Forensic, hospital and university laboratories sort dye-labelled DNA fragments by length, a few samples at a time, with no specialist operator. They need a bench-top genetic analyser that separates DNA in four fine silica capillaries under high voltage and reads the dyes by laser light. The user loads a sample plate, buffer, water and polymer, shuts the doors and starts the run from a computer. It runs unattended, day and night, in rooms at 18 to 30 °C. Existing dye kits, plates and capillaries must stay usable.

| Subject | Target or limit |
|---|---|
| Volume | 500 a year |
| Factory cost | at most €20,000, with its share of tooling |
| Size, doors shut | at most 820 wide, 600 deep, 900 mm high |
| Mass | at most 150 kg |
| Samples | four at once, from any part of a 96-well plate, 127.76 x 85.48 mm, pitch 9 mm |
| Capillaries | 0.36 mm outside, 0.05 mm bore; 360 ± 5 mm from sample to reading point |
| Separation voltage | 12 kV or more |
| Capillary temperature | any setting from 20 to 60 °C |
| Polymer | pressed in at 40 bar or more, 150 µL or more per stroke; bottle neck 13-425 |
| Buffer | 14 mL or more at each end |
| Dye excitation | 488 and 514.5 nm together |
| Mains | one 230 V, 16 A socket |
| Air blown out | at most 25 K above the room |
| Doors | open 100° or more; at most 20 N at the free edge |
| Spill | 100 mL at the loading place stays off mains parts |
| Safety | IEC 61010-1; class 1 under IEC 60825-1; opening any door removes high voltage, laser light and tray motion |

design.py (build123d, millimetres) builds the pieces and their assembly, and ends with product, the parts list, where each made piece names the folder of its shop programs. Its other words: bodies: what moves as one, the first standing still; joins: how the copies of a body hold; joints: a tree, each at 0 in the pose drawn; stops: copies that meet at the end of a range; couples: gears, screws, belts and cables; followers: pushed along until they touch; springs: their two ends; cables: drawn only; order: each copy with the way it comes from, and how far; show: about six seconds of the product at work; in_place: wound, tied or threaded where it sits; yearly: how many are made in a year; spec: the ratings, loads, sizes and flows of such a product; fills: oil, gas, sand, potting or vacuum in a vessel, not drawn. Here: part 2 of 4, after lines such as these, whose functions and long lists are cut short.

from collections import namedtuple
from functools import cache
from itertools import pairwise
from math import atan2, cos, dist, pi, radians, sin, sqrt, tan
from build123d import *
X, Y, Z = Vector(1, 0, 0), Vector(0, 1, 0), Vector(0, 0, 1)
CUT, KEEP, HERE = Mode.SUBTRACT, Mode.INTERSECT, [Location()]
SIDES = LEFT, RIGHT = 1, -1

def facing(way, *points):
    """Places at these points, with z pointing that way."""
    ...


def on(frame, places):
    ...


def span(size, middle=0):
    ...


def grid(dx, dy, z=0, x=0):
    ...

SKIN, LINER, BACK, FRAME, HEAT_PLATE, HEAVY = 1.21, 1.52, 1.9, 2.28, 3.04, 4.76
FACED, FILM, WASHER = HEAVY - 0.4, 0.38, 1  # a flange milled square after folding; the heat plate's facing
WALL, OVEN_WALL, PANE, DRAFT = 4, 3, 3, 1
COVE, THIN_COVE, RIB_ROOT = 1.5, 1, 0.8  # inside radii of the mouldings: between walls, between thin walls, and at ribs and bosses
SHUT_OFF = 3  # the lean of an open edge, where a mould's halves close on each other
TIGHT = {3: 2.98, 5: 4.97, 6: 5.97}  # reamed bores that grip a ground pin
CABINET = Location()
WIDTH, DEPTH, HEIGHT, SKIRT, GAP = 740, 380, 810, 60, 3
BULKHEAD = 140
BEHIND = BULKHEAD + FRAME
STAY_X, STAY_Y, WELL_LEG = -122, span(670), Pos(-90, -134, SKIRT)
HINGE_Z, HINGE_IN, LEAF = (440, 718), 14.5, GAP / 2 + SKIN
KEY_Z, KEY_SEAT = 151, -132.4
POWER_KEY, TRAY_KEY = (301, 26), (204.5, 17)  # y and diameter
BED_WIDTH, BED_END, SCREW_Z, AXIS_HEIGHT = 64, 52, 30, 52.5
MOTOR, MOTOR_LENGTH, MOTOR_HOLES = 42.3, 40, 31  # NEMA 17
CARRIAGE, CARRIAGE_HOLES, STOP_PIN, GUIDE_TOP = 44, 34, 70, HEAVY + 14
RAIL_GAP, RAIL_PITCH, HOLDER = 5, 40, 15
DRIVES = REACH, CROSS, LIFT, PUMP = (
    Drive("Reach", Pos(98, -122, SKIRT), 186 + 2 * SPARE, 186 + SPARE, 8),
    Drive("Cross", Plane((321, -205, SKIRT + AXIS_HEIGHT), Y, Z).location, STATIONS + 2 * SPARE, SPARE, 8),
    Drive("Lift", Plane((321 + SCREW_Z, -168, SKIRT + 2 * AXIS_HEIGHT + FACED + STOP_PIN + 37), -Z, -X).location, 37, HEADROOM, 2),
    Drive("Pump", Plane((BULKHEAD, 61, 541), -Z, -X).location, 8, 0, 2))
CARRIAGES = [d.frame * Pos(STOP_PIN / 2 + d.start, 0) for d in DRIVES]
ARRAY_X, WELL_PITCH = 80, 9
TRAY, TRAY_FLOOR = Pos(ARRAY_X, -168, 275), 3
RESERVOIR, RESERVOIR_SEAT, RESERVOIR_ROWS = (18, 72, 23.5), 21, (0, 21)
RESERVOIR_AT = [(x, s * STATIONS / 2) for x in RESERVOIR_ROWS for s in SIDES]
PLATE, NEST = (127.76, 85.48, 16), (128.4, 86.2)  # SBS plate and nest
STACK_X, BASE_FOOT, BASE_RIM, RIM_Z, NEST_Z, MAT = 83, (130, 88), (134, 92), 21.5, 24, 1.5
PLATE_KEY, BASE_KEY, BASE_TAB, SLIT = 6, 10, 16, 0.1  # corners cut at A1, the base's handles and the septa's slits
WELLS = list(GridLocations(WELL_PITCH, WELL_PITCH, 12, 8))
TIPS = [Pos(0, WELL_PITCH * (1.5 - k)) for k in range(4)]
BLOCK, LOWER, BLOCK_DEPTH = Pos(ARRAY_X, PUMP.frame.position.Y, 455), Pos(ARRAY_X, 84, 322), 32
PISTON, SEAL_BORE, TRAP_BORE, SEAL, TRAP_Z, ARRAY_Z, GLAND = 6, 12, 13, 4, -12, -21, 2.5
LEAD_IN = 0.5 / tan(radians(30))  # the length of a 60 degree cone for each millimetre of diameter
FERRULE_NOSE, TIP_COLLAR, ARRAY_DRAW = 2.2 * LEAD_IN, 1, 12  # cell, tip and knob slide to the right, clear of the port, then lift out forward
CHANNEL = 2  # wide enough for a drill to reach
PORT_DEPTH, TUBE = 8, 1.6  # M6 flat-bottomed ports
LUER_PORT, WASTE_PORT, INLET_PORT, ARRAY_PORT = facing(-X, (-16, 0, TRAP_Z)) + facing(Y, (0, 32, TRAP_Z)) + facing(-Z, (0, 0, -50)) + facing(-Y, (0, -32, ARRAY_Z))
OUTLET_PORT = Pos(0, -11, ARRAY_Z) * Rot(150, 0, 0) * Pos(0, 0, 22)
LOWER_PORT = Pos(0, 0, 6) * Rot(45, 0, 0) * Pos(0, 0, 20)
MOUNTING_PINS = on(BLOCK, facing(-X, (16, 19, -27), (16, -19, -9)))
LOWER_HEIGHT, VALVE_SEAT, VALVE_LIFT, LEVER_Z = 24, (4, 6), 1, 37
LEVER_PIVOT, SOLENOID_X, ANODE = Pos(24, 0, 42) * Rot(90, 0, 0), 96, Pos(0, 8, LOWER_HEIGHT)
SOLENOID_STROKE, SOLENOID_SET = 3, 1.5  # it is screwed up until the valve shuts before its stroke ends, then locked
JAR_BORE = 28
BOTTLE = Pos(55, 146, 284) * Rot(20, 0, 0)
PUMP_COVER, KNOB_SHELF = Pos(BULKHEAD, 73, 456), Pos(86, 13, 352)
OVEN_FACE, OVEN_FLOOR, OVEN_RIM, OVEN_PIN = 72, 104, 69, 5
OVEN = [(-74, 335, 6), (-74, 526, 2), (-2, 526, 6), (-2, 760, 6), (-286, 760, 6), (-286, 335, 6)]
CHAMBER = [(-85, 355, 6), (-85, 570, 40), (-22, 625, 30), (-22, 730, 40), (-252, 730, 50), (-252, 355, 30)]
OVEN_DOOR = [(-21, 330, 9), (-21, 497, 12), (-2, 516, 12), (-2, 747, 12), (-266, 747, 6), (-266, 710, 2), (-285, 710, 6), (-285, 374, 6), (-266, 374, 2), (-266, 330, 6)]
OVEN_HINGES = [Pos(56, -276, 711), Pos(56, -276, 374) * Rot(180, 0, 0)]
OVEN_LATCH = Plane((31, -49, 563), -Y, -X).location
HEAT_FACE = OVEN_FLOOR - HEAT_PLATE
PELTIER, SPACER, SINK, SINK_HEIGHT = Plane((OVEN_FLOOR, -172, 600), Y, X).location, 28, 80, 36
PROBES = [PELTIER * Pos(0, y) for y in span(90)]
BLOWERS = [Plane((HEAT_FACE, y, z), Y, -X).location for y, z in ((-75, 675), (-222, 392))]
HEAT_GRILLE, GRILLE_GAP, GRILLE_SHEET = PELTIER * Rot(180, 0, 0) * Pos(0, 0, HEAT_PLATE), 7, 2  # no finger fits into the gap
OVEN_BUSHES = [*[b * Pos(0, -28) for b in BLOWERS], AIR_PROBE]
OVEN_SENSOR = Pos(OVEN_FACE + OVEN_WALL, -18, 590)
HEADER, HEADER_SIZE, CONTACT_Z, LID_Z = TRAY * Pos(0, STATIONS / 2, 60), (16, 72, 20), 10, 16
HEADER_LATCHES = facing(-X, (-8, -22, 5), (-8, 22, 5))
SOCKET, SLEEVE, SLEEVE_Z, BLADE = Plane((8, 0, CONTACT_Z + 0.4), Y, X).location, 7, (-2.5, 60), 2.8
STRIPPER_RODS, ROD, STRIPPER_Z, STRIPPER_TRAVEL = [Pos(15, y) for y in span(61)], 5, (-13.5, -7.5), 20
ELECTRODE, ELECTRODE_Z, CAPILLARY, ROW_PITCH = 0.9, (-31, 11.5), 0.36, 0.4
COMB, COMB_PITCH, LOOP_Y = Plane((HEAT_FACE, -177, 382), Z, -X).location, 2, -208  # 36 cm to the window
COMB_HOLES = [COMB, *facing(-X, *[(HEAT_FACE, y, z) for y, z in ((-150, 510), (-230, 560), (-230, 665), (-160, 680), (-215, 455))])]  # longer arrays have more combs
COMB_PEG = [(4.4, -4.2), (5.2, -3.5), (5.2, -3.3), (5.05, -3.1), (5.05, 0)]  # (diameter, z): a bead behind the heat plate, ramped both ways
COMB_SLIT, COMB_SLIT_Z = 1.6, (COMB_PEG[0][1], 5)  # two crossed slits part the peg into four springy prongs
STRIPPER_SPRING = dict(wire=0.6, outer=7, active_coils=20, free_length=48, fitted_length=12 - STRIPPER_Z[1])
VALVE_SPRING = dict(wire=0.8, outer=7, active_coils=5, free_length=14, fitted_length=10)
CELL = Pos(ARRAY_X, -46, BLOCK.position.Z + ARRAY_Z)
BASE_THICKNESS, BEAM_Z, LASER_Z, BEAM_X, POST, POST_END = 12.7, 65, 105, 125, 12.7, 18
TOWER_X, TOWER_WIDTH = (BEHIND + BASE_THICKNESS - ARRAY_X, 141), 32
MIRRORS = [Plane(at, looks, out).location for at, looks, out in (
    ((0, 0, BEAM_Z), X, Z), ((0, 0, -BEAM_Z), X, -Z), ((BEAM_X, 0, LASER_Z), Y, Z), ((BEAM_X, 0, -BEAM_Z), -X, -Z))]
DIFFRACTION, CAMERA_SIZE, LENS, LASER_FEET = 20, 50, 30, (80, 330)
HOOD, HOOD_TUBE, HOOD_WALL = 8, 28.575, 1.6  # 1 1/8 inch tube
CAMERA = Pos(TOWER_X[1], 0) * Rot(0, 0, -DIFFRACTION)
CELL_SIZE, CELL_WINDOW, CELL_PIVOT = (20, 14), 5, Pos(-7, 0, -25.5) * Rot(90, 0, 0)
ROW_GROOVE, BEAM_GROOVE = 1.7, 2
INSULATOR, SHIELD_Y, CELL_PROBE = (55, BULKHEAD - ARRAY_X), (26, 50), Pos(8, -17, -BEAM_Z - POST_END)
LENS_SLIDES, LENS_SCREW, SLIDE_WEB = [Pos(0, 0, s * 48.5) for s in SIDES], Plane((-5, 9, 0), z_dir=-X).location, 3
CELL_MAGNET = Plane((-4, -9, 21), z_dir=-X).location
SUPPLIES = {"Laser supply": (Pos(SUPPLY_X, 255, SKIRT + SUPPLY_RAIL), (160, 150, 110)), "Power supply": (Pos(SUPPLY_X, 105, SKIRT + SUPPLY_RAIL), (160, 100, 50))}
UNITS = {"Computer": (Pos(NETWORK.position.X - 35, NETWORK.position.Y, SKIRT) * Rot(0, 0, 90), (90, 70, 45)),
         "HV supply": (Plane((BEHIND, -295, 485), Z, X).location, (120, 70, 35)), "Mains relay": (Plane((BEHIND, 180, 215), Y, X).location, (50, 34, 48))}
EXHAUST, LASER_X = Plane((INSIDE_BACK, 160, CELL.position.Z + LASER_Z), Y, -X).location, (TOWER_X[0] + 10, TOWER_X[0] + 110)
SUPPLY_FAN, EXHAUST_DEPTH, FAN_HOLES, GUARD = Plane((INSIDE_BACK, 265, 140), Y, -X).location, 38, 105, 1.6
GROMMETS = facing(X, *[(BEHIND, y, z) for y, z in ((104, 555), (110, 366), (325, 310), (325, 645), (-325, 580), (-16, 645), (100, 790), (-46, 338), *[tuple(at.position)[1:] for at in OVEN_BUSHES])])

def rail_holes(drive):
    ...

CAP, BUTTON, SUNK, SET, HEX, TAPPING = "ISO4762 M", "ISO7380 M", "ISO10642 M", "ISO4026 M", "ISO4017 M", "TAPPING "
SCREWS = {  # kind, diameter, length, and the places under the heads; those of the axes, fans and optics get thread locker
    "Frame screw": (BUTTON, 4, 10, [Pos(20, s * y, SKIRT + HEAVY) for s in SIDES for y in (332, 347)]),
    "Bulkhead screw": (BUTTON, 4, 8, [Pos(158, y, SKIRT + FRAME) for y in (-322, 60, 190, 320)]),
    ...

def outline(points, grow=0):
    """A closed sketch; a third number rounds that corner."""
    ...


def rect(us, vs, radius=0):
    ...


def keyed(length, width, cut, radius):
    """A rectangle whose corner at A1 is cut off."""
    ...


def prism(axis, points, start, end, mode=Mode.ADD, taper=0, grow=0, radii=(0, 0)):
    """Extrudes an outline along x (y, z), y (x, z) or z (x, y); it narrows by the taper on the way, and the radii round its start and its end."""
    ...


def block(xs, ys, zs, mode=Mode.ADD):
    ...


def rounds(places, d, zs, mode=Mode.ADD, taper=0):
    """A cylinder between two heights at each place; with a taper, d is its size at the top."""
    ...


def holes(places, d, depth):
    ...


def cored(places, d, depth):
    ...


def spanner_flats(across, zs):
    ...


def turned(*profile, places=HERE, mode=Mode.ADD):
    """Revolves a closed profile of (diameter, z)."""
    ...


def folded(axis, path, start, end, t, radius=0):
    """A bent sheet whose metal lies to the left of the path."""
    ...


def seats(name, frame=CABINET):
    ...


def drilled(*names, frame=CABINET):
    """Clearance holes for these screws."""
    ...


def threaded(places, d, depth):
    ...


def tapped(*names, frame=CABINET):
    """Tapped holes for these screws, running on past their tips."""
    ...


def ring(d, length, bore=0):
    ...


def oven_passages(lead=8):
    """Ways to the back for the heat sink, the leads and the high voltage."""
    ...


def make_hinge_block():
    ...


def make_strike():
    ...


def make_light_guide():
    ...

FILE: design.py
def make_tray_arm(flange=FACED):  # its root is faced square; wide holes let the tray's height be set with the lift on its upper stop
    inside = LIFT.frame.position.X - AXIS_HEIGHT - FACED - ARRAY_X
    with BuildPart() as p:
        folded("y", [(inside + HEAVY, -62), (inside + HEAVY, 0), (40, 0)], *span(56), HEAVY)
        block((0, inside + flange), span(56), (-62, 0), KEEP)
        holes(seats("Arm screw", TRAY), 6, 10)
        tapped("Tray screw", frame=TRAY)
    return p.part


def make_tray():
    nest = [(STACK_X + v, -u, r) for u, v, r in keyed(BASE_FOOT[0] + 0.5, BASE_FOOT[1] + 0.5, BASE_KEY, 3)]
    with BuildPart() as p:
        prism("z", rect((-12.5, 138), span(188), 5), 0, 12, taper=DRAFT)
        prism("z", rect((-12.5, 36), span(188), 5), 0, 38, taper=DRAFT)
        prism("z", rect((33.5, 135), span(182), 2), TRAY_FLOOR, 39, CUT, -DRAFT, radii=(COVE, 0))
        prism("z", nest, TRAY_FLOOR, 11, taper=DRAFT, grow=2.2)
        fillet(p.edges(Select.LAST).group_by(Axis.Z)[0], RIB_ROOT)
        prism("z", nest, TRAY_FLOOR, 12, CUT, -3, radii=(RIB_ROOT, 0))
        for x in RESERVOIR_ROWS:  # troughs, with room for a finger at both ends of each reservoir
            trough = rect(span(RESERVOIR[0] + 0.6, x), span(182), 2)
            prism("z", trough, RESERVOIR_SEAT, 39, CUT, -DRAFT, radii=(COVE, 0))
            prism("z", trough, 0, RESERVOIR_SEAT - TRAY_FLOOR, CUT, 0.5, 0.2, (0, COVE))
        for x, y in RESERVOIR_AT:
            for end in span(RESERVOIR[1] + 2.2, y):
                prism("z", rect(span(RESERVOIR[0] + 2, x), span(2.2, end)), RESERVOIR_SEAT - 1, RESERVOIR_SEAT + 4, taper=5)
                fillet(p.edges(Select.NEW), RIB_ROOT)
            prism("x", [(y - 27, 26, 3), (y + 27, 26, 3), (y + 28, 39), (y - 28, 39)], x - 14, x + 14, CUT)  # shows the fill
        drilled("Tray screw", frame=TRAY)
    return p.part


def make_reservoir():  # 16 mL at two thirds of its depth
    shape, wall = rect(span(RESERVOIR[0]), span(RESERVOIR[1]), 3), 1.4
    with BuildPart() as p:
        prism("z", shape, 0, RESERVOIR[2], taper=-DRAFT, radii=(THIN_COVE + wall, 0))
        prism("z", shape, wall, RESERVOIR[2], CUT, -DRAFT, -wall, (THIN_COVE, 0))
    return p.part


def funnels(places, top):  # each leads an electrode to a slit membrane, which wipes it and shuts behind it
    turned((0, 0.5), (3, 0.5), (4.2, top), (0, top), places=places, mode=CUT)
    holes(places, 3, 2)
    with Locations(*places):
        Box(2.8, SLIT, 2, mode=CUT)


def make_reservoir_septum():
    shape = rect(span(RESERVOIR[0]), span(RESERVOIR[1]), 3)
    with BuildPart() as p:
        prism("z", shape, 0, -3, grow=-0.7)
        prism("z", shape, 0, -3, CUT, grow=-2.4)
        prism("z", shape, 0, 2, grow=0.5)
        funnels(TIPS, 2)
    return p.part


def make_plate_base():
    foot = keyed(*BASE_FOOT, BASE_KEY, 4)
    with BuildPart() as p:
        prism("z", foot, 0, NEST_Z, taper=-0.5, radii=(RIB_ROOT, 0))
        prism("z", rect(span(BASE_RIM[0]), span(BASE_RIM[1]), 4), RIM_Z, NEST_Z + 3, taper=DRAFT)
        fillet(p.edges(Select.NEW), THIN_COVE)
        prism("z", foot, 0, RIM_Z, CUT, 0.5, -2, (0, THIN_COVE))
        prism("z", rect(span(NEST[0]), span(NEST[1]), 1), NEST_Z, NEST_Z + 3, CUT, -DRAFT, radii=(0.3, 0))  # SBS nest; its radius stays within the plate's play
        chamfer(p.edges().group_by(Axis.Z)[-1], 0.7)
        prism("z", rect(span(BASE_RIM[0] + 2 * BASE_TAB), span(40), 6), RIM_Z, NEST_Z, taper=DRAFT)  # a tab at each end to lift it by
        fillet(p.edges(Select.NEW).group_by(Axis.Z)[-1], THIN_COVE)
        prism("z", rect(span(112), span(74), 4), RIM_Z, NEST_Z, CUT, -DRAFT)
        for x in span(CLIP_WIDTH[RIGHT] + 5):  # only the retainer's narrow clip passes between these lugs
            prism("z", rect(span(3, x), span(4, -BASE_RIM[1] / 2)), RIM_Z, NEST_Z + 2, taper=DRAFT)
    return p.part


def make_plate_septum():
    with BuildPart() as p:
        prism("z", rect(span(116), span(78), 4), 0, MAT)
        rounds(WELLS, 5.5, (-2, 0), taper=-6)
        funnels(WELLS, MAT)
    return p.part


CLIP_WIDTH, CLIP_Y, CLIP_WINDOW, BARB = {LEFT: 28, RIGHT: 20}, BASE_RIM[1] / 2 + 0.2, 2.2, 0.8
CLIP_Z = RIM_Z - NEST_Z - PLATE[2] - MAT


def retainer_clip(s):  # it narrows toward its barb
    section = [(0.2, 0), (0, CLIP_Z), (-BARB, CLIP_Z - 0.3), (-BARB, CLIP_Z - 0.8), (0.6, CLIP_Z - 4), (1.7, CLIP_Z - 4), (2, 0)]
    with BuildPart() as p:
        prism("x", [(s * (CLIP_Y + y), z) for y, z in section], *span(CLIP_WIDTH[s]))
        prism("z", rect(span(CLIP_WIDTH[s]), span(120)), 0, CLIP_Z - 5, KEEP, SHUT_OFF)
    return p.part


def make_plate_retainer():  # its skirt takes any SBS plate, with the cut corner at A1 only
    skirt = keyed(125, 82.8, PLATE_KEY, 2)
    with BuildPart() as p:
        prism("z", rect(span(130), span(2 * CLIP_Y + 4.4), 4), 0, 2, taper=DRAFT)
        prism("z", skirt, 0, -5, taper=DRAFT, grow=1.8)
        fillet(p.edges(Select.LAST).group_by(Axis.Z)[-1], THIN_COVE / 2)
        prism("z", skirt, 0, -5, CUT, -DRAFT, radii=(THIN_COVE, 0))
        for s in SIDES:  # clips under the base's rim, with windows for the mould
            add(retainer_clip(s))
            block(span(CLIP_WIDTH[s]), (s * (CLIP_Y - CLIP_WINDOW), s * (CLIP_Y + 0.2)), (0, 2), CUT)
        rounds(WELLS, 5, (0, 2), CUT)
    return p.part


# ---- Polymer pump

def port(at, reach, d=CHANNEL):
    threaded([at], 6, PORT_DEPTH - 2)
    holes([at], d, reach)


def ferrule_seat(at):
    turned((0, 0), (6, 0), (0, -6 * LEAD_IN), places=[at], mode=CUT)


def make_pump_block():  # its bore is stepped, so that the pressure seal passes the trap's cross holes untouched
    step, floor = TRAP_Z - 1.4, TRAP_Z - 1.5 * SEAL
    with BuildPart() as p:
        block(span(BLOCK_DEPTH), span(64), (-50, 0))
        split(bisect_by=Plane(OUTLET_PORT), keep=Keep.BOTTOM)
        turned((0, 0), (TRAP_BORE + 1, 0), (TRAP_BORE, -LEAD_IN), (TRAP_BORE, step), (SEAL_BORE, step - LEAD_IN), (SEAL_BORE, floor), (0, floor), mode=CUT)
        holes(HERE, PISTON + 1, 36)
        for way in ((LUER_PORT, 12, 2.5), (WASTE_PORT, 26.5, 2.5), (INLET_PORT, 15), (OUTLET_PORT, 22)):
            port(*way)
        holes([ARRAY_PORT], 12, 6.5)  # M12 x 1
        holes([ARRAY_PORT], 11, PORT_DEPTH)
        holes([ARRAY_PORT], 3.8, 11.5)
        holes([ARRAY_PORT], 3.1, 30)
        ferrule_seat(ARRAY_PORT * Pos(0, 0, -PORT_DEPTH))
        drilled("Pump block screw", frame=BLOCK)
        tapped("Gland screw", frame=BLOCK)
    return p.part


def make_mounting_pin():  # the block is screwed on; the array slides out of it
    end = ARRAY_X + BLOCK_DEPTH / 2 - BULKHEAD
    with BuildPart() as p:
        turned((0, 0), (11.5, 0), (12.5, -0.5), (12.5, end), (4.6, end), (4.6, end - 2), (6, end - 2), (6, end - 11.3), (4.6, end - 12), (0, end - 12))
        spanner_flats(11, (-7, 0))
        threaded(HERE, 4, 10)
    return p.part


def make_piston():
    with BuildPart() as p:
        turned((0, 0), (PISTON - 1, 0), (PISTON, 1.5), (PISTON, 74.5), (PISTON - 1, 75), (0, 75))
    return p.part


def make_piston_holder():  # the piston's adhesive sets after fitting, in line with the seals
    with BuildPart() as p:
        prism("z", rect(span(CARRIAGE), span(CARRIAGE), 2), AXIS_HEIGHT, AXIS_HEIGHT + HOLDER)
        holes(facing(X, (CARRIAGE / 2, 0, BULKHEAD - ARRAY_X)), PISTON + 0.4, CARRIAGE / 2)
        drilled("Holder screw", frame=CARRIAGES[3])
    return p.part


def piston_seal(bore):  # an O-ring squeezes it onto the piston
    d, root = bore - 0.1, bore - 2.4
    with BuildPart() as p:
        turned((TIGHT[PISTON], -2), (d, -2), (d, -1), (root, -1), (root, 1), (d, 1), (d, 2), (TIGHT[PISTON], 2))
    return p.part


def make_piston_seal():
    return piston_seal(SEAL_BORE)


def make_trap_seal():
    return piston_seal(TRAP_BORE)


def make_trap_ring():  # holds the seals apart and lets water round the piston
    d = SEAL_BORE - 0.1
    with BuildPart() as p:
        turned((7, -2), (d, -2), (d, -1), (10, -1), (10, 1), (d, 1), (d, 2), (7, 2))
        rounds(facing(Y, (0, 0, 0)), 1.5, span(SEAL_BORE), CUT)
    return p.part


def make_gland():
    d, nose = TRAP_BORE - 0.1, TRAP_Z + 1.5 * SEAL
    with BuildPart() as p:
        turned((PISTON + 0.3, nose), (d - 0.8, nose), (d, nose + 0.4), (d, 0), (31.5, 0), (31.5, GLAND), (PISTON + 0.3, GLAND))
        drilled("Gland screw", frame=BLOCK)
    return p.part


PORT_STUD = [(4.6, -PORT_DEPTH), (4.6, -5.7), (6, -5), (6, 1), (4.6, 1), (4.6, 3)]  # M6, sealing on the port's floor


def make_luer_fitting():  # female luer, 6% taper; screwed home its blind end shuts the trap, half a turn back the cross hole opens it
    with BuildPart() as p:
        turned((0, -PORT_DEPTH), *PORT_STUD, (10.5, 3), (10.5, 8), (6.6, 8), (6.6, 14), (4.29, 14), (4.29 - 0.06 * 8, 6), (0, 6))
        rounds(HERE, CHANNEL, (1 - PORT_DEPTH, 6), CUT)
        rounds(facing(X, (0, 0, 1.7 - PORT_DEPTH)), 1, (0, 3), CUT)
        spanner_flats(9, (3, 8))
    return p.part


def make_array_knob():
    with BuildPart() as p:
        turned((3.2, 0), (10.6, 0), (12, 0.7), (12, 7.5), (10.4, 7.5), (10.4, 9.5), (24, 9.5), (24, 17), (23, 17.5), (3.2, 17.5))
        ferrule_seat(Rot(180, 0, 0))
        rounds(list(PolarLocations(14, 8, 22.5)), 7, (9, 18), CUT)
    return p.part


def make_ferrule():  # double cone
    with BuildPart() as p:
        turned((3, -FERRULE_NOSE), (3.8, -FERRULE_NOSE), (7, LEAD_IN), (7, 2.5 - LEAD_IN), (3.8, 2.5 + FERRULE_NOSE), (3, 2.5 + FERRULE_NOSE))
    return p.part


def make_lower_block():
    with BuildPart() as p:
        block(span(BLOCK_DEPTH), span(56), (0, LOWER_HEIGHT))
        split(bisect_by=Plane(LOWER_PORT), keep=Keep.BOTTOM)
        turned((0, VALVE_SEAT[0]), (4, VALVE_SEAT[0]), (4, LOWER_HEIGHT - 0.8 * LEAD_IN), (4.8, LOWER_HEIGHT), (0, LOWER_HEIGHT), mode=CUT)
        rounds(HERE, 1.5, (0, VALVE_SEAT[0]), CUT)
        port(LOWER_PORT, 19)
        holes([ANODE], 2.1, LOWER_HEIGHT)
        drilled("Lower block screw", frame=LOWER)
    return p.part


def make_jar_spigot():  # bonded under the lower block
    d = JAR_BORE - 0.4
    with BuildPart() as p:
        turned((1.5, 0), (d, 0), (d, -1.5), (25.6, -1.5), (25.6, -3.5), (d, -3.5), (d, -4.5), (d - 1, -5), (12, -5), (4, -15), (1.5, -15))
        holes([ANODE], 2.1, 40)
    return p.part


JAR = (JAR_BORE + 0.8, 0), (JAR_BORE + 3, 0), (JAR_BORE + 2.2, -37, 3.5), (0, -37), (0, -35.5), (JAR_BORE - 0.8, -35.5, 2), (JAR_BORE, -1)


def make_buffer_jar():  # 16 mL to the overflow hole
    with BuildPart() as p:
        turned(*JAR)
        holes(facing(-X, (-17, 0, -7)), 2, 5)
    return p.part


def make_valve_seat():  # soft, so that the pin's cone beds into it
    height = VALVE_SEAT[1] - VALVE_SEAT[0]
    return spun((1.5, 0), (3.6, 0), (4.06, 0.8), (4.06, height), (1.5, height))


def make_valve_pin():  # its cone shuts the way to the jar; its O-ring is squeezed 15%
    tip = VALVE_SEAT[1] + VALVE_LIFT - 0.4
    with BuildPart() as p:
        turned((0, tip), (0.7, tip), (2.7, tip + 1), (2.7, 10), (3.9, 11), (3.9, 15), (2.3, 15), (2.3, 16.6), (3.9, 16.6), (3.9, LEVER_Z - 3), (9, LEVER_Z - 3), (9, LEVER_Z), (0, LEVER_Z))
    return p.part


def make_valve_lever():
    with BuildPart() as p:
        prism("y", rect((-4, SOLENOID_X + 4), (LEVER_Z + 1, LEVER_Z + 9), 1), *span(HEAVY))
        rounds(facing(Y, (0, 0, LEVER_Z + 3), (SOLENOID_X, 0, LEVER_Z + 3)), 6, span(HEAVY))
        rounds([LEVER_PIVOT], 3.1, span(HEAVY), CUT)
    return p.part


def make_valve_mount():
    xs = BLOCK_DEPTH / 2, BULKHEAD - ARRAY_X
    with BuildPart() as p:
        block(xs, span(68), (-4, LOWER_HEIGHT))
        block((xs[0], 32), span(20), (LOWER_HEIGHT, 47))
        block(xs, span(HEAVY + 0.44), (LEVER_Z - 1, 47), CUT)
        rounds([LEVER_PIVOT], TIGHT[3], span(20), CUT)
        tapped("Lower block screw", "Valve mount screw", frame=LOWER)
    return p.part


def make_solenoid_bracket():
    with BuildPart() as p:
        folded("y", [(SOLENOID_X + 16, LOWER_HEIGHT), (BEHIND - ARRAY_X, LOWER_HEIGHT), (BEHIND - ARRAY_X, -4)], *span(58), FRAME)
        holes([Pos(SOLENOID_X, 0, LOWER_HEIGHT)], 10, FRAME)  # M10 x 0.75
        drilled("Valve mount screw", frame=LOWER)
    return p.part


def make_bottle_holder():
    with BuildPart() as p:
        prism("z", [(-14, -14, 8), (BULKHEAD - BOTTLE.position.X, -14), (BULKHEAD - BOTTLE.position.X, 14), (-14, 14, 8)], -3, 13)
        rounds(HERE, 22.5, (0, 13), CUT)
        tapped("Bottle holder screw", frame=BOTTLE)
    return p.part


def make_bottle_cap():  # 13-425 thread; the hole passes the tube and vents the bottle
    with BuildPart() as p:
        turned((2.2, 0), (13, 0), (13, -7.5), (17, -7.5), (16.6, 2, 1), (2.2, 2))
    return p.part


UNDER_HOOD = rect(span(140), (-20, 0))


def pump_hood(inset):
    r = 3 + inset
    with BuildPart() as p:
        prism("z", [(10, -48.2), (10, 48.2), (-78, 46.6, r), (-96, 25, r), (-96, -25, r), (-78, -46.6, r)], -10, 140, grow=-inset)
        prism("x", rect(span(120), (-5, 134 - inset)), 0, -100, KEEP, DRAFT)
        if inset:
            fillet(p.faces().sort_by(Axis.Z)[-1].edges().sort_by(Axis.X)[:-1], COVE)
    return p.part


def make_pump_cover():
    with BuildPart() as p:
        add(pump_hood(0))
        prism("x", rect(span(132), (0, 134), 2), 0, -2.5, taper=DRAFT)
        prism("x", UNDER_HOOD, 0, -100, CUT, -SHUT_OFF)
        fillet(p.edges().filter_by(Axis.Z).group_by(Axis.X)[-2].sort_by(Axis.Y)[1:-1], COVE)
        add(pump_hood(2.5), mode=CUT)
        drilled("Pump cover screw", frame=PUMP_COVER)
    return p.part


# ---- Oven

HEADER_BAY = span(HEADER_SIZE[1] + 2, HEADER.position.Y)
OVEN_POCKET = [(HEADER_BAY[0], 355, 5), (HEADER_BAY[0], 320), (HEADER_BAY[1], 320), *CHAMBER[1:]]
OVEN_SLOT = rect((-95, -65), span(4, CELL.position.Z))  # the capillaries leave here


def make_oven_body():
    bosses = [at * Pos(0, 0, -HEAT_PLATE) for at in seats("Heat plate screw")]
    with BuildPart() as room:
        prism("x", OVEN, BULKHEAD, OVEN_FACE + OVEN_WALL, taper=DRAFT, grow=-OVEN_WALL)
        prism("x", OVEN_POCKET, OVEN_FACE, OVEN_FLOOR + OVEN_WALL, CUT, DRAFT, OVEN_WALL, (0, COVE + OVEN_WALL))
        fillet(room.edges(Select.NEW) + room.edges().group_by(Axis.X)[0], COVE)
        prism("x", OVEN_SLOT, OVEN_FACE, ARRAY_X + 2 + OVEN_WALL, CUT, DRAFT, OVEN_WALL, (0, COVE + OVEN_WALL))
        rounds(bosses, 9.5, (-14, 0), CUT, -DRAFT)
        fillet(room.edges(Select.NEW), RIB_ROOT)
    with BuildPart() as p:
        prism("x", OVEN, BULKHEAD, OVEN_FACE, taper=DRAFT)
        for at in seats("Oven screw"):  # lugs outside the walls
            prism("x", rect(span(17, at.position.Y), span(20, at.position.Z), 0), BULKHEAD, BULKHEAD - OVEN_WALL)
        add(room.part, mode=CUT)
        prism("x", OVEN_POCKET, OVEN_FACE, OVEN_FLOOR, CUT, DRAFT, radii=(0, COVE))
        prism("x", OVEN_SLOT, OVEN_FACE, ARRAY_X + 2, CUT, DRAFT, radii=(0, COVE))
        prism("x", rect(span(24, OVEN_LATCH.position.Y), span(9, OVEN_LATCH.position.Z), 3), OVEN_FACE, OVEN_FACE + OVEN_WALL, CUT)
        rounds(OVEN_BUSHES, 8, (-HEAT_PLATE, 0), taper=DRAFT)  # bushes through the heat plate
        oven_passages(5)
        holes(COMB_HOLES, 7, HEAT_PLATE + 1.4)
        cored(bosses, 3.4, 12)
        holes(seats("Oven screw"), 5.3, OVEN_WALL)
        drilled("Oven hinge screw", "Seat screw", "Blower screw", "Grille screw")
    return p.part


def oven_door_blank(inset):
    with BuildPart() as p:
        prism("x", OVEN_DOOR, OVEN_RIM, 20, taper=DRAFT, grow=-inset)
        prism("z", [(25, 20), (25, -125, 150), (47, -215, 150), (47, -300), (90, -300), (90, 20)], 300, 800, KEEP, grow=-inset)
        fillet(p.edges(Select.NEW), max(4 - inset, COVE))
    return p.part


def oven_door_body(inset):
    with BuildPart() as p:
        add(oven_door_blank(inset))
        prism("x", rect(span(38, OVEN_LATCH.position.Y), span(72, 550), 18.9), OVEN_LATCH.position.X + inset, 20, CUT, -30, inset / 2, (COVE + inset, 0))
        if inset:
            fillet(p.edges(Select.NEW), COVE)
    return p.part


OVEN_MAGNET = Plane((OVEN_RIM, OVEN_SENSOR.position.Y, OVEN_SENSOR.position.Z), z_dir=X).location


def oven_door_shell():
    with BuildPart() as rib:  # carries the liner
        prism("x", CHAMBER, OVEN_RIM - 2, 20, taper=-0.5, grow=5.8)
        prism("x", CHAMBER, OVEN_RIM - 2, 20, CUT, 0.5, 4)
    with BuildPart() as room:
        add(oven_door_blank(OVEN_WALL))
        add(rib.part, mode=CUT)
        fillet(room.edges(Select.NEW), RIB_ROOT)
        rounds([OVEN_MAGNET], 10, (-45, 0), CUT, 0.5)
        fillet(room.edges(Select.NEW), RIB_ROOT)
        add(oven_door_body(OVEN_WALL), mode=KEEP)
    with BuildPart() as p:
        add(oven_door_body(0))
        add(room.part, mode=CUT)
        holes([OVEN_LATCH], 16.3, OVEN_WALL)
        cored([OVEN_MAGNET], 6.15, 41)
    return p.part


def make_oven_door():
    with BuildPart() as p:
        add(oven_door_shell())
        holes(OVEN_HINGES, OVEN_PIN + 0.2, 7)
    return p.part


def make_oven_hinge():
    with BuildPart() as p:
        prism("z", [(-8, -8, 7.9), (16, -8), (16, 8), (-8, 8, 7.9)], 0, 35)
        rounds(HERE, TIGHT[OVEN_PIN], (0, 35), CUT)
        tapped("Oven hinge screw", frame=OVEN_HINGES[0])
    return p.part


def make_door_liner():
    with BuildPart() as p:
        prism("x", CHAMBER, OVEN_RIM - 2, OVEN_RIM, grow=9)
    return p.part


def make_door_foam():
    with BuildPart() as p:
        prism("x", CHAMBER, OVEN_RIM - 12, OVEN_RIM - 2, grow=2)
    return p.part


def make_oven_gasket():
    with BuildPart() as p:
        prism("x", CHAMBER, OVEN_RIM, OVEN_RIM + 4.5, grow=9)
        prism("x", CHAMBER, OVEN_RIM, OVEN_RIM + 4.5, CUT, grow=1)
    return p.part


def make_exit_seal():  # a pair closes round the capillaries where they leave the oven
    with BuildPart() as p:
        prism("x", [(0, -6), (0, 6), (-10, 12), (-15, 12), (-15, -12), (-10, -12)], 0, ARRAY_X - OVEN_RIM)
    return p.part


def make_oven_foam():
    with BuildPart() as p:
        prism("x", CHAMBER, OVEN_FLOOR + OVEN_WALL, OVEN_FLOOR + OVEN_WALL + 10)
        oven_passages()
        holes(seats("Heat plate screw"), 12, 40)
        holes(seats("Blower screw"), 10, 40)
    return p.part


def make_heat_plate():
    with BuildPart() as p:
        prism("x", CHAMBER, HEAT_FACE + FILM, OVEN_FLOOR, grow=-2)
        prism("x", [(-200, 355), (-152, 392, 20), (-80, 392), (-80, 355)], HEAT_FACE, OVEN_FLOOR, CUT)  # 70 mm of creepage from the electrodes
        holes(COMB_HOLES, 5, HEAT_PLATE)
        holes(OVEN_BUSHES, 9, HEAT_PLATE)
        drilled("Heat plate screw", "Spacer screw", "Sink screw")
        tapped("Blower screw", "Grille screw")
    return p.part


def make_plate_film():  # insulates the earthed heat plate; its edge is sealed to the oven with silicone
    with BuildPart() as p:
        prism("x", CHAMBER, HEAT_FACE, HEAT_FACE + FILM, grow=-0.6)
        holes(COMB_HOLES, 5.5, FILM)
        holes(OVEN_BUSHES, 9, FILM)
        rounds(seats("Spacer screw") + seats("Sink screw"), 9, (0, FILM), CUT)  # these heads bear on the metal
        drilled("Heat plate screw", "Blower screw", "Grille screw")
    return p.part


def make_spacer_foam():  # keeps the sink's draught off the plate's back and its probes
    with BuildPart() as p:
        prism("z", rect(span(SINK + 9.5), span(SINK + 39.5), 2), 0, 24)
        prism("z", rect(span(46.5), span(46.5), 2), 0, 24, CUT)
        rounds(on(PELTIER.inverse(), PROBES) + seats("Sink screw", PELTIER), 17, span(200), CUT)
    return p.part


def make_heat_spacer():
    with BuildPart() as p:
        prism("z", rect(span(46), span(46), 2), 0, SPACER + 1.5)
        prism("z", rect(span(41.2), span(41.2), 2), SPACER, SPACER + 1.5, CUT)
        tapped("Spacer screw", frame=PELTIER)
    return p.part


SINK_FRAME = PELTIER * Pos(0, 0, SPACER + 4)


def sink_section():
    gaps = [(x + dx, z, r) for x in range(28, -29, -8) for dx, z, r in ((3, SINK_HEIGHT, 0.5), (3, 8, 2), (-3, 8, 2), (-3, SINK_HEIGHT, 0.5))]
    return [(-SINK / 2, 0, 0.5), (SINK / 2, 0, 0.5), (SINK / 2, SINK_HEIGHT, 0.5), *gaps, (-SINK / 2, SINK_HEIGHT, 0.5)]


def make_heat_sink():
    with BuildPart() as p:
        prism("y", sink_section(), *span(SINK))
        holes(seats("Sink screw", SINK_FRAME), 4, 50)
        tapped("Sink fan screw", frame=SINK_FRAME)
    return p.part


def make_blower_cover():
    with BuildPart() as p:
        prism("z", [(-55, -48, 30), (48, -48, 36), (48, 30, 30), (20, 58, 6), (-22, 58, 6), (-55, 0, 30)], 0, 2)
        with BuildSketch():
            with PolarLocations(10, 3, 90):
                SlotOverall(14, 5, rotation=90)
        extrude(amount=2, mode=CUT)
        drilled("Blower screw", frame=BLOWERS[0] * Pos(0, 0, 15))
    return p.part


def make_heat_grille():  # keeps hands off the plate's hot part; a comb of longer arrays passes its round hole
    top = GRILLE_GAP + GRILLE_SHEET
    with BuildPart() as p:
        prism("z", [(-34, -70, 4), (68, -70, 4), (68, 80, 4), (-76, 80, 4), (-76, -38, 4)], GRILLE_GAP, top)
        with BuildSketch(Plane.XY.offset(GRILLE_GAP)):
            with Locations((7, 5)):
                with GridLocations(11, 61, 10, 2):
                    SlotOverall(57, 8, rotation=90)
            with Locations((-59, -2)):
                with GridLocations(11, 0, 2, 1):
                    SlotOverall(56, 8, rotation=90)
        extrude(amount=GRILLE_SHEET, mode=CUT)
        rounds(on(HEAT_GRILLE.inverse(), COMB_HOLES), 16, (0, top), CUT)
        drilled("Grille screw", frame=HEAT_GRILLE)
    return p.part


def make_header_seat():  # its back edges clear the oven's round corners
    back, half = OVEN_FLOOR - ARRAY_X, HEADER_SIZE[1] / 2
    with BuildPart() as p:
        prism("z", [(8, -half), (back, -half, COVE), (back, half, COVE), (8, half)], 0, HEADER_SIZE[2])
        rounds([SOCKET], 12.1, (0, 16), CUT)
        holes(HEADER_LATCHES, 4.2, 32)
        rounds(HEADER_LATCHES, 6.5, (-32, -19), CUT)
        rounds(STRIPPER_RODS, ROD + 0.3, (0, HEADER_SIZE[2]), CUT)
        rounds(STRIPPER_RODS, 8, (0, 12), CUT)
        tapped("Seat screw", frame=HEADER)
    return p.part


def make_stripper_plate():  # of plastic, as the live electrodes pass it closely
    with BuildPart() as p:
        prism("z", rect((-8, 21), span(72), 3), *STRIPPER_Z)
        for at in TIPS:
            block((-8, 2.5), span(4, at.position.Y), STRIPPER_Z, CUT)
        drilled("Stripper screw", frame=HEADER)
        rounds(seats("Stripper screw", HEADER), 6, (0, 4), CUT)
    return p.part


def make_stripper_rod():
    clip = HEADER_SIZE[2] + STRIPPER_TRAVEL
    with BuildPart() as p:
        turned((0, STRIPPER_Z[1]), (ROD, STRIPPER_Z[1]), (ROD, clip), (4, clip), (4, clip + 0.8), (ROD, clip + 0.8), (ROD, clip + 2.6), (ROD - 0.8, clip + 3), (0, clip + 3))
        threaded(facing(-Z, (0, 0, STRIPPER_Z[1])), 3, 7)
    return p.part


def make_stripper_spring():
    return coil(**STRIPPER_SPRING)


def make_valve_spring():
    return coil(**VALVE_SPRING)


def coil(wire, outer, fitted_length, **_):
    return ring(outer, fitted_length, outer - 2 * wire)


# ---- Capillary array

def make_header():  # potted, so that only the electrodes and the blade's far end are bare
    with BuildPart() as p:
        block(span(HEADER_SIZE[0]), span(HEADER_SIZE[1]), (0, LID_Z))
        prism("z", rect(span(9), span(37), 2), CONTACT_Z, LID_Z, CUT)
        block((0, 8), span(BLADE + 0.2), (CONTACT_Z, LID_Z), CUT)
        holes([SOCKET], SLEEVE + 0.1, -SLEEVE_Z[0])
        rounds(TIPS, 1, (0, CONTACT_Z), CUT)
        holes(HEADER_LATCHES, 4.2, 16)
    return p.part


def make_header_sleeve():  # shrouds the blade and presses into the socket's rubber lining: over 100 mm of creepage to the heat plate
    return ring(SLEEVE, SLEEVE_Z[1] - SLEEVE_Z[0], BLADE + 0.2)


def make_header_lid():  # the potting seals its holes round the capillaries
    with BuildPart() as p:
        block(span(HEADER_SIZE[0]), span(HEADER_SIZE[1]), (LID_Z, HEADER_SIZE[2]))
        rounds(TIPS, 0.5, (0, HEADER_SIZE[2]), CUT)
    return p.part


def make_contact_plate():  # its blade enters the high-voltage socket
    end, half = SOCKET.position.X + SLEEVE_Z[1] + 10, BLADE / 2
    with BuildPart() as p:
        prism("z", [(-4, -17.5, 2), (4, -17.5, 2), (4, -half), (end, -half, 1), (end, half, 1), (4, half), (4, 17.5, 2), (-4, 17.5, 2)], 0, 0.76)
        rounds(TIPS, ELECTRODE + 0.1, (0, 1), CUT)
    return p.part


def make_electrode():
    return ring(ELECTRODE, ELECTRODE_Z[1] - ELECTRODE_Z[0], 0.5)


def make_comb():
    floor = HEAT_FACE - ARRAY_X - CAPILLARY / 2
    with BuildPart() as p:
        turned((0, COMB_SLIT_Z[0]), *COMB_PEG, (14, 0), (14, floor + 2), (0, floor + 2))
        block(span(COMB_SLIT), span(16), COMB_SLIT_Z, CUT)
        block(span(16), span(COMB_SLIT), COMB_SLIT_Z, CUT)
        for k in range(4):
            block(span(1, COMB_PITCH * (k - 1.5)), span(16), (floor, floor + 2), CUT)
    return p.part

def make_detection_cell():
    with BuildPart() as p:
        prism("x", rect(span(CELL_SIZE[0]), span(CELL_SIZE[1]), 3), -1.2, 2)
        block((-2, CAPILLARY / 2), span(30), span(ROW_GROOVE), CUT)  # the capillaries lie here in a row
        block((-2, CAPILLARY / 2), span(BEAM_GROOVE), span(20), CUT)  # the beams cross them
        holes(facing(X, (2, 0, 0)), CELL_WINDOW, 4)
    return p.part


def make_array_tip():  # the capillaries are potted in it; its collar bears on the ferrule, so that pressure can't drive it out
    with BuildPart() as p:
        turned((1.6, 0), (3.7, 0), (3.7, TIP_COLLAR), (3, TIP_COLLAR), (3, 27.5), (2.6, 28), (1.6, 28))
    return p.part


# ---- Optics

def light_ways(frame=CABINET):
    """Bores toward the back for the two beams and the fluorescence."""
    rounds(on(frame, facing(X, (0, 0, BEAM_Z), (0, 0, -BEAM_Z))), 6.5, (0, BEAM_X), CUT)
    rounds(on(frame, facing(X, (0, 0, 0))), 22, (20, TOWER_X[1]), CUT)


DETECTOR, SLIDE = rect(span(52), span(2 * (BEAM_Z + POST_END)), 2), rect((-7, 15), span(10), 3.5)


def make_detection_block():
    with BuildPart() as p:
        prism("x", DETECTOR, -10, INSULATOR[0])
        prism("x", rect(span(36), span(60), 2.5), -10, -4, CUT)
        prism("x", rect(span(CELL_SIZE[0] + ARRAY_DRAW + 2, -ARRAY_DRAW / 2), span(CELL_SIZE[1] + 0.1), 2.5), -10, 2, CUT)  # the cell slides here
        block((-10, 1), span(52), span(5), CUT)
        for at in LENS_SLIDES:
            prism("x", [(y, z + at.position.Z, r) for y, z, r in SLIDE], -10, LENS_SCREW.position.X + SLIDE_WEB + VALVE_SPRING["fitted_length"], CUT)
        light_ways()
        rounds(facing(X, (0, 0, 0)), 10, (0, 14), CUT)
        rounds(facing(X, (0, 0, 0)), LENS + 0.1, (14, 60), CUT)
        for d, depth in ((POST + 0.03, 6), (6.5, BEAM_Z)):
            rounds(MIRRORS[:2], d, (-depth, POST_END), CUT)
        rounds([CELL_PIVOT], TIGHT[3], span(52), CUT)
        rounds([CELL_PROBE], 4.1, (0, 45), CUT)
        holes([CELL_MAGNET], 8.1, 3)
        tapped("Detector screw", "Shield screw", "Lens screw", frame=CELL)
        rounds(seats("Optics set screw", CELL) + seats("Slide set screw", CELL), 4, (-10, 12), CUT)
    return p.part


def make_block_insulator():  # a light-tight thermal break: 17 W keep the block at 50 C
    with BuildPart() as p:
        prism("x", DETECTOR, *INSULATOR)
        for zs in (span(78), span(26, BEAM_Z - 1), span(26, 1 - BEAM_Z)):
            prism("x", rect(span(42), zs, 3), *INSULATOR, CUT)
        drilled("Detector screw", frame=CELL)
    return p.part


def make_lens_slide():  # a spring holds it against its screw, which moves the focus across the bores, 10 microns in 7 degrees and 1 mm each way; a set screw locks it
    with BuildPart() as p:
        prism("x", SLIDE, -8, 6.5, grow=-0.03)
        rounds(HERE, 8.1, (-1.5, 5), CUT)
        rounds(HERE, 6, span(10), CUT)
        for d, zs in ((6, (0, 3)), (3.4, (-SLIDE_WEB, 0)), (7.4, (-12, -SLIDE_WEB))):
            rounds([LENS_SCREW], d, zs, CUT)
    return p.part


def make_cell_door():
    with BuildPart() as p:
        prism("y", [(-10, -28.4, 2.95), (-4, -28.4, 2.95), (-4, 27), (-20, 27, 1), (-20, 24, 1), (-10, 24, 6.5)], *span(35))
        rounds([CELL_PIVOT], 3.1, span(35), CUT)
        rounds([CELL_MAGNET], 8.1, (0, 3), CUT)
    return p.part


def make_cell_pad():  # one each side of the beams
    with BuildPart() as p:
        prism("x", rect(span(6), span(10), 1), -4, 0)
    return p.part


def make_light_shield():  # its slot takes the array's tip when that is drawn back
    with BuildPart() as p:
        prism("y", rect((-8, 14), span(20), 5), *SHIELD_Y)
        block((-8, 2), SHIELD_Y, span(5), CUT)
        drilled("Shield screw", frame=CELL)
        rounds(seats("Shield screw", CELL), 6, (0, 4), CUT)
    return p.part


MITRE = Plane((0, 0, 2 * sqrt(2)), z_dir=Z - X)


def post_blank():
    with BuildPart() as p:
        turned((0, -4), (POST, -4), (POST, POST_END), (15.5, POST_END), (15.5, POST_END + 4), (0, POST_END + 4))
        spanner_flats(13, (POST_END, POST_END + 4))
    return p.part


def make_mirror_post():  # turned by its head to bring the beam along the capillaries into the window, then locked
    return split(post_blank(), MITRE)


def make_optical_base():
    with BuildPart() as p:
        prism("x", [(-80, 347, 5), (-12, 347, 5), (-12, 382, 10), (338, 382, 5), (338, 626, 5), (-80, 626, 5)], BEHIND, BEHIND + BASE_THICKNESS)
        light_ways(CELL)
        holes(MOUNTING_PINS, 6, 60)
        rounds(GROMMETS[:1], 16, (0, BASE_THICKNESS), CUT)
        for name in ("Base screw", "Pump bed screw", "Pump cover screw", "Laser screw"):
            holes(seats(name), 4, 20)
        drilled("Tower screw", "Detector screw")
        rounds(seats("Tower screw"), 8, (0, 5), CUT)
    return p.part


def make_beam_tower():
    with BuildPart() as p:
        prism("y", rect(TOWER_X, (-BEAM_Z - POST_END, LASER_Z + POST_END), 2), *span(TOWER_WIDTH))
        light_ways()
        rounds(MIRRORS[2:], POST + 0.03, (-10, POST_END), CUT)
        rounds([Pos(BEAM_X, 0)], 10.5, (-BEAM_Z, LASER_Z), CUT)
        prism("x", rect(span(20), span(20, BEAM_Z), 5), BEAM_X - 6.35, TOWER_X[1], CUT)  # splitter cube
        holes(facing(X, (TOWER_X[1], 0, 0)), 25, 10)  # filters and grating
        tapped("Tower screw", "Shutter screw", "Bracket screw", frame=CELL)
        holes(facing(Y, (BEAM_X, TOWER_WIDTH / 2, LASER_Z)), 6.5, TOWER_WIDTH / 2)
        rounds(seats("Optics set screw", CELL), 4, (-10, 12), CUT)
    return p.part


def make_lens_hood():  # keeps stray light out between the grating and the lens
    with BuildPart() as p:
        add(Pos(0, 0, -HOOD) * ring(HOOD_TUBE, 2 * HOOD, HOOD_TUBE - 2 * HOOD_WALL))
        split(bisect_by=Plane(Rot(0, -DIFFRACTION, 0)))
    return p.part


def make_camera_bracket():
    turn, side = radians(DIFFRACTION), -TOWER_WIDTH / 2
    knee = TOWER_X[1] - (CAMERA_SIZE / 2 + side * cos(turn)) / sin(turn)
    end = (CAMERA * Pos(108, -CAMERA_SIZE / 2)).position
    with BuildPart() as p:
        folded("z", [(end.X, end.Y), (knee, side), (81, side)], *span(CAMERA_SIZE), FRAME)
        drilled("Bracket screw", "Camera screw", frame=CELL)
    return p.part


# ---- Bought parts, drawn simply

def spun(*profile):
    with BuildPart() as p:
        turned(*profile)
    return p.part


def slab(x, y, zs):
    with BuildPart() as p:
        block(span(x), span(y), zs)
    return p.part


def hexagon(flats):
    return [(flats / sqrt(3) * cos(k * pi / 3), flats / sqrt(3) * sin(k * pi / 3)) for k in range(6)]


@cache
def screw(kind, d, length):
    head = {CAP: [(d, 0), (1.5 * d + 1, 0), (1.5 * d + 1, d)], SUNK: [(d, -0.62 * d), (2.24 * d, 0)], SET: [(d, 0)], HEX: [(d, 0)],
            BUTTON: [(d, 0), (1.9 * d, 0), (1.9 * d, 0.15 * d), (d, 0.55 * d)], TAPPING: [(d, 0), (1.9 * d, 0), (1.9 * d, 0.5 * d), (1.25 * d, 0.83 * d)]}[kind]
    top = head[-1][1]
    with BuildPart() as p:
        turned((0, -length), (0.77 * d, -length), (d, 0.12 * d - length), *head, (0, top))
        if kind == HEX:
            prism("z", hexagon(1.5 * d + 1), 0, 2 * d / 3)
        else:
            prism("z", hexagon(d / 2 if kind == SET else 0.62 * d), top, top - 0.35 * d, CUT)
    return p.part


def screws(name):
    kind, d, length, places = SCREWS[name]
    return [at * screw(kind, d, length) for at in places]


def nut(d, flats, height):
    with BuildPart() as p:
        prism("z", hexagon(flats), 0, height)
        rounds(HERE, d, (0, height), CUT)
    return p.part


def dowel(d, length):
    return spun((0, 0), (0.8 * d, 0), (d, d / 10), (d, length - d / 10), (0.8 * d, length), (0, length))


def o_ring(bore, cord):
    return Torus((bore + cord) / 2, cord / 2)


def hinge_half(s, links, slots):
    with BuildPart() as p:
        prism("x", rect(span(14, -HINGE_IN), span(62), 6.9), s * 0.2, s * LEAF)
        block((s * LEAF, s * 18), span(14, -HINGE_IN), span(32))
        for z in slots:
            block((0, s * 16), (-18, -7), span(5.04, z), CUT)
        for z in links:
            prism("z", [(s, -17), (-s * 8, -17, 12), (-s * 15, -8), (-s, -8), (-s, 0), (s, 0)], *span(5, z))
        for at in facing(-s * X, *[(s * 0.2, -HINGE_IN, z) for z in span(46)]):
            turned((0, 0), (8.96, 0), (4.5, -2.23), (4.5, -3), (0, -3), places=[at], mode=CUT)
    return p.part


def magnet_catch(width, height, radius, flange, panel):
    with BuildPart() as p:
        prism("x", rect(span(width), span(height), radius), flange[0], 12)
        prism("x", rect(span(width), span(height), radius), *flange, grow=1)
        prism("x", rect(span(10), span(height + 1)), flange[1] + panel + 0.2, 11, taper=10)  # barbs
    return p.part


def panel_unit(size, holes_apart, face):
    """A switch or inlet: a body behind the panel, a flange on it."""
    with BuildPart() as p:
        block(span(size[0]), span(size[1]), (-size[2], 0))
        prism("z", rect(span(max(holes_apart + 8, size[0] + 3)), span(size[1] + 3), 1), 0, 3 if holes_apart else 1)
        block(span(size[0] - 3), span(size[1] - 2), face, CUT if face[0] < 0 else Mode.ADD)
        if holes_apart:
            rounds([Pos(x, 0) for x in span(holes_apart)], 3.4, (0, 3), CUT)
        else:
            prism("z", rect(span(10), span(size[1] + 1)), -5.5, -9, taper=10)  # barbs
    return p.part


def unit(name):
    at, (length, width, height) = (SUPPLIES | UNITS)[name]
    with BuildPart() as p:
        block(span(length), span(width), (0, height))
        block(span(length + 24), span(width), (0, 2))
        drilled("Supply screw", "Unit screw", frame=at)
    return at * p.part


def guide_rail(drive):  # wide miniature guide, size 12
    with BuildPart() as p:
        block((RAIL_GAP, drive.travel + STOP_PIN - RAIL_GAP), span(24), (HEAVY, HEAVY + 8.5))
        holes(rail_holes(drive), 4.5, 4)
        rounds(rail_holes(drive), 8, (0, 5), CUT)
    return drive.frame * p.part


def guide_block():
    with BuildPart() as p:
        block(span(46), span(40), (HEAVY + 3.4, GUIDE_TOP))
        block(span(46), span(24.06), (0, HEAVY + 8.53), CUT)
        holes(grid(15, 28, GUIDE_TOP), 3, 5)
    return p.part


def stepper(encoder=0):
    with BuildPart() as p:
        prism("z", rect(span(MOTOR), span(MOTOR), 4), encoder - MOTOR_LENGTH, 0)
        rounds(HERE, 38, (-MOTOR_LENGTH, 0))
        rounds(HERE, 22, (0, 2))
        rounds(HERE, 8.06, (-30, 2), CUT)
        holes(grid(MOTOR_HOLES, MOTOR_HOLES), 3, 4.5)
    return p.part


def lead_screw(drive):
    return spun((0, -30), (8, -30), (8, drive.travel + STOP_PIN), (0, drive.travel + STOP_PIN))


def lead_nut():
    with BuildPart() as p:
        turned((8, -11.5), (10.2, -11.5), (10.2, 0), (22, 0), (22, 3.5), (8, 3.5))
        rounds([Pos(x, 0) for x in span(16)], 3.5, (0, 3.5), CUT)
    return p.part


def home_sensor():  # its long end sees the slider in the last 3 mm of its travel
    with BuildPart() as p:
        block((-18, 5), span(8), (0, 6))
        rounds(HERE, 3.4, (0, 6), CUT)
    return p.part


def sample_plate():
    with BuildPart() as p:
        prism("z", rect(span(PLATE[0]), span(PLATE[1]), 3), 0, 2.41)
        prism("z", keyed(123, 81, PLATE_KEY, 3), 2.41, PLATE[2])
        turned((0, 1), (2.4, 1), (5.5, 12), (5.5, PLATE[2]), (0, PLATE[2]), places=WELLS, mode=CUT)
    return p.part


def fan(size, pitch, depth=25):
    with BuildPart() as p:
        prism("z", rect(span(size), span(size), 4), 0, depth)
        for a in range(0, 360, 90):
            add(Rot(0, 0, a) * Solid.revolve(Plane.XZ * outline(rect((size / 5, size / 2 - 2), (0, depth))), 82, Axis.Z), mode=CUT)
        rounds(grid(pitch, pitch), 4.5, (0, depth), CUT)
    return p.part


def fan_guard():
    with BuildPart() as p:
        add([ring(d + GUARD, GUARD, d - GUARD) for d in range(8, 112, 16)])
        for a in (45, 135):
            add(Rot(0, 0, a) * slab(FAN_HOLES * sqrt(2), GUARD, (0, GUARD)))
        rounds(grid(FAN_HOLES, FAN_HOLES), 8, (0, GUARD))
        rounds(grid(FAN_HOLES, FAN_HOLES), 4.5, (0, GUARD), CUT)
    return p.part


def grommet(d):
    return spun((d - 3, 1), (d + 3, 1), (d + 3, 0), (d, 0), (d, -FRAME), (d + 2, -FRAME), (d + 1, -4), (d - 3, -4))


def blower():
    with BuildPart() as p:
        turned((0, 0), (48, 0), (48, 15), (28, 15), (28, 3), (0, 3))
        block(span(18), (0, 25), (3, 13), CUT)
        rounds([Pos(x, 0) for x in span(40)], 3.4, (0, 15), CUT)
    return p.part


def oven_latch():
    back = OVEN_LATCH.position.X - OVEN_FACE - OVEN_WALL
    with BuildPart() as p:
        rounds(HERE, 6, (back - 5, 2))
        prism("y", [(-0.5, back), (0.5, back), (3.6, back - 2.5), (3.6, back - 4), (-3.6, back - 4), (-3.6, back - 2.5)], *span(14))  # its ramps draw the door in
        rounds(HERE, 14, (back - 5, 2), KEEP)  # the pawl passes through the nut
        rounds(HERE, 25, (2, 10))
        prism("z", rect(span(19), (-32, 0), 2), 7, 11)
    return p.part


def laser():
    with BuildPart() as p:
        prism("y", rect(LASER_X, span(130, LASER_Z), 3), 45, 355)
        holes(facing(X, (LASER_X[1], EXHAUST.position.Y - CELL.position.Y, LASER_Z)), 114, 10)  # air outlet
        for y in LASER_FEET:
            block((TOWER_X[0], TOWER_X[0] + 4), span(24, y), span(160, LASER_Z))
            block((TOWER_X[0], TOWER_X[0] + 10), span(24, y), span(120, LASER_Z))
        turned((4, 0), (20, 0), (20, 18), (4, 18), places=facing(-Y, (BEAM_X, 45, LASER_Z)))
        drilled("Laser screw", frame=CELL)
    return p.part


def shutter():
    with BuildPart() as p:
        block((93, 140), (TOWER_WIDTH / 2, TOWER_WIDTH / 2 + 10), span(32, LASER_Z))
        holes(facing(Y, (BEAM_X, 30, LASER_Z)), 4, 20)
        drilled("Shutter screw", frame=CELL)
    return p.part


def camera():
    with BuildPart() as p:
        block((43, 113), span(CAMERA_SIZE), span(CAMERA_SIZE))
        holes(facing(-X, (43, 0, 0)), 25.4, 17.5)  # C-mount
        tapped("Camera screw", frame=CELL * CAMERA)
    return p.part


def tubing(points, radius, d, bore):
    with BuildPart() as p:
        with BuildLine() as path:
            FilletPolyline(*points, radius=radius)
        with BuildSketch(Plane(points[0], z_dir=Vector(points[1]) - Vector(points[0]))):
            Circle(d / 2)
            Circle(bore / 2, mode=CUT)
        sweep(path=path.wire())
    return p.part


def along(place, *heights):
    return [(place * Pos(0, 0, z)).position for z in heights]


def capillary(k):  # its coat is stripped off at the window
    y, z, turn = (HEADER * TIPS[k]).position.Y, COMB.position.Z + COMB_PITCH * (1.5 - k), LOOP_Y - 4 * k
    row = CELL.position.Z + ROW_PITCH * (k - 1.5)
    path = [(y, HEADER.position.Z + ELECTRODE_Z[0] - 0.5), (y, z), (turn, z), (turn, row), (ARRAY_TIP.position.Y, row)]
    coat = facing(Y, (ARRAY_X, CELL.position.Y - CELL_WINDOW / 2, row))[0] * ring(1, CELL_WINDOW, 0.32)
    return tubing([(ARRAY_X, *point) for point in path], 24, CAPILLARY, 0.05) - coat


ARRAY_TIP, KNOB = BLOCK * ARRAY_PORT * Pos(0, 0, -PORT_DEPTH - FERRULE_NOSE - TIP_COLLAR), BLOCK * ARRAY_PORT * Pos(0, 0, 2.5 - PORT_DEPTH)
SEALS = [BLOCK * Pos(0, 0, z) for z in span(2 * SEAL, TRAP_Z)]
KEYS = facing(-X, *[(STAY_X, y, KEY_Z) for y, _ in (POWER_KEY, TRAY_KEY)])
SOLENOID = LOWER * Pos(SOLENOID_X, 0, LOWER_HEIGHT - FRAME - SOLENOID_SET)
CAP_AT = BOTTLE * Pos(0, 0, 40)
LAMP = Pos(20, 60, HEIGHT - SKIN)

if __name__ == "__main__":
    foot = spun((0, 0), (48, 0, 3), (48, 10, 3), (10, 12), (10, 45), (0, 45))
    jamb_half, door_half, hinge_block = hinge_half(1, (-5, 5), (0,)), hinge_half(-1, (0,), (-5, 5)), make_hinge_block()
    strike, light_guide, catch, weld_nut = make_strike(), make_light_guide(), magnet_catch(28, 14, 0, (0, 1 + SKIN), HEAVY), nut(10, 17, 8)
    switch = spun((4.1, 0), (8, 0), (8, -HEAVY), (14, -HEAVY), (14, -28), (0, -28), (0, -12), (4.1, -12))
    key_body, key_stem = slab(6, 6, (0, 3.5)) - Pos(0, 0, 2) * ring(3.6, 2), spun((0, 2.5), (3.5, 2.5), (3.5, 5), (0, 5))
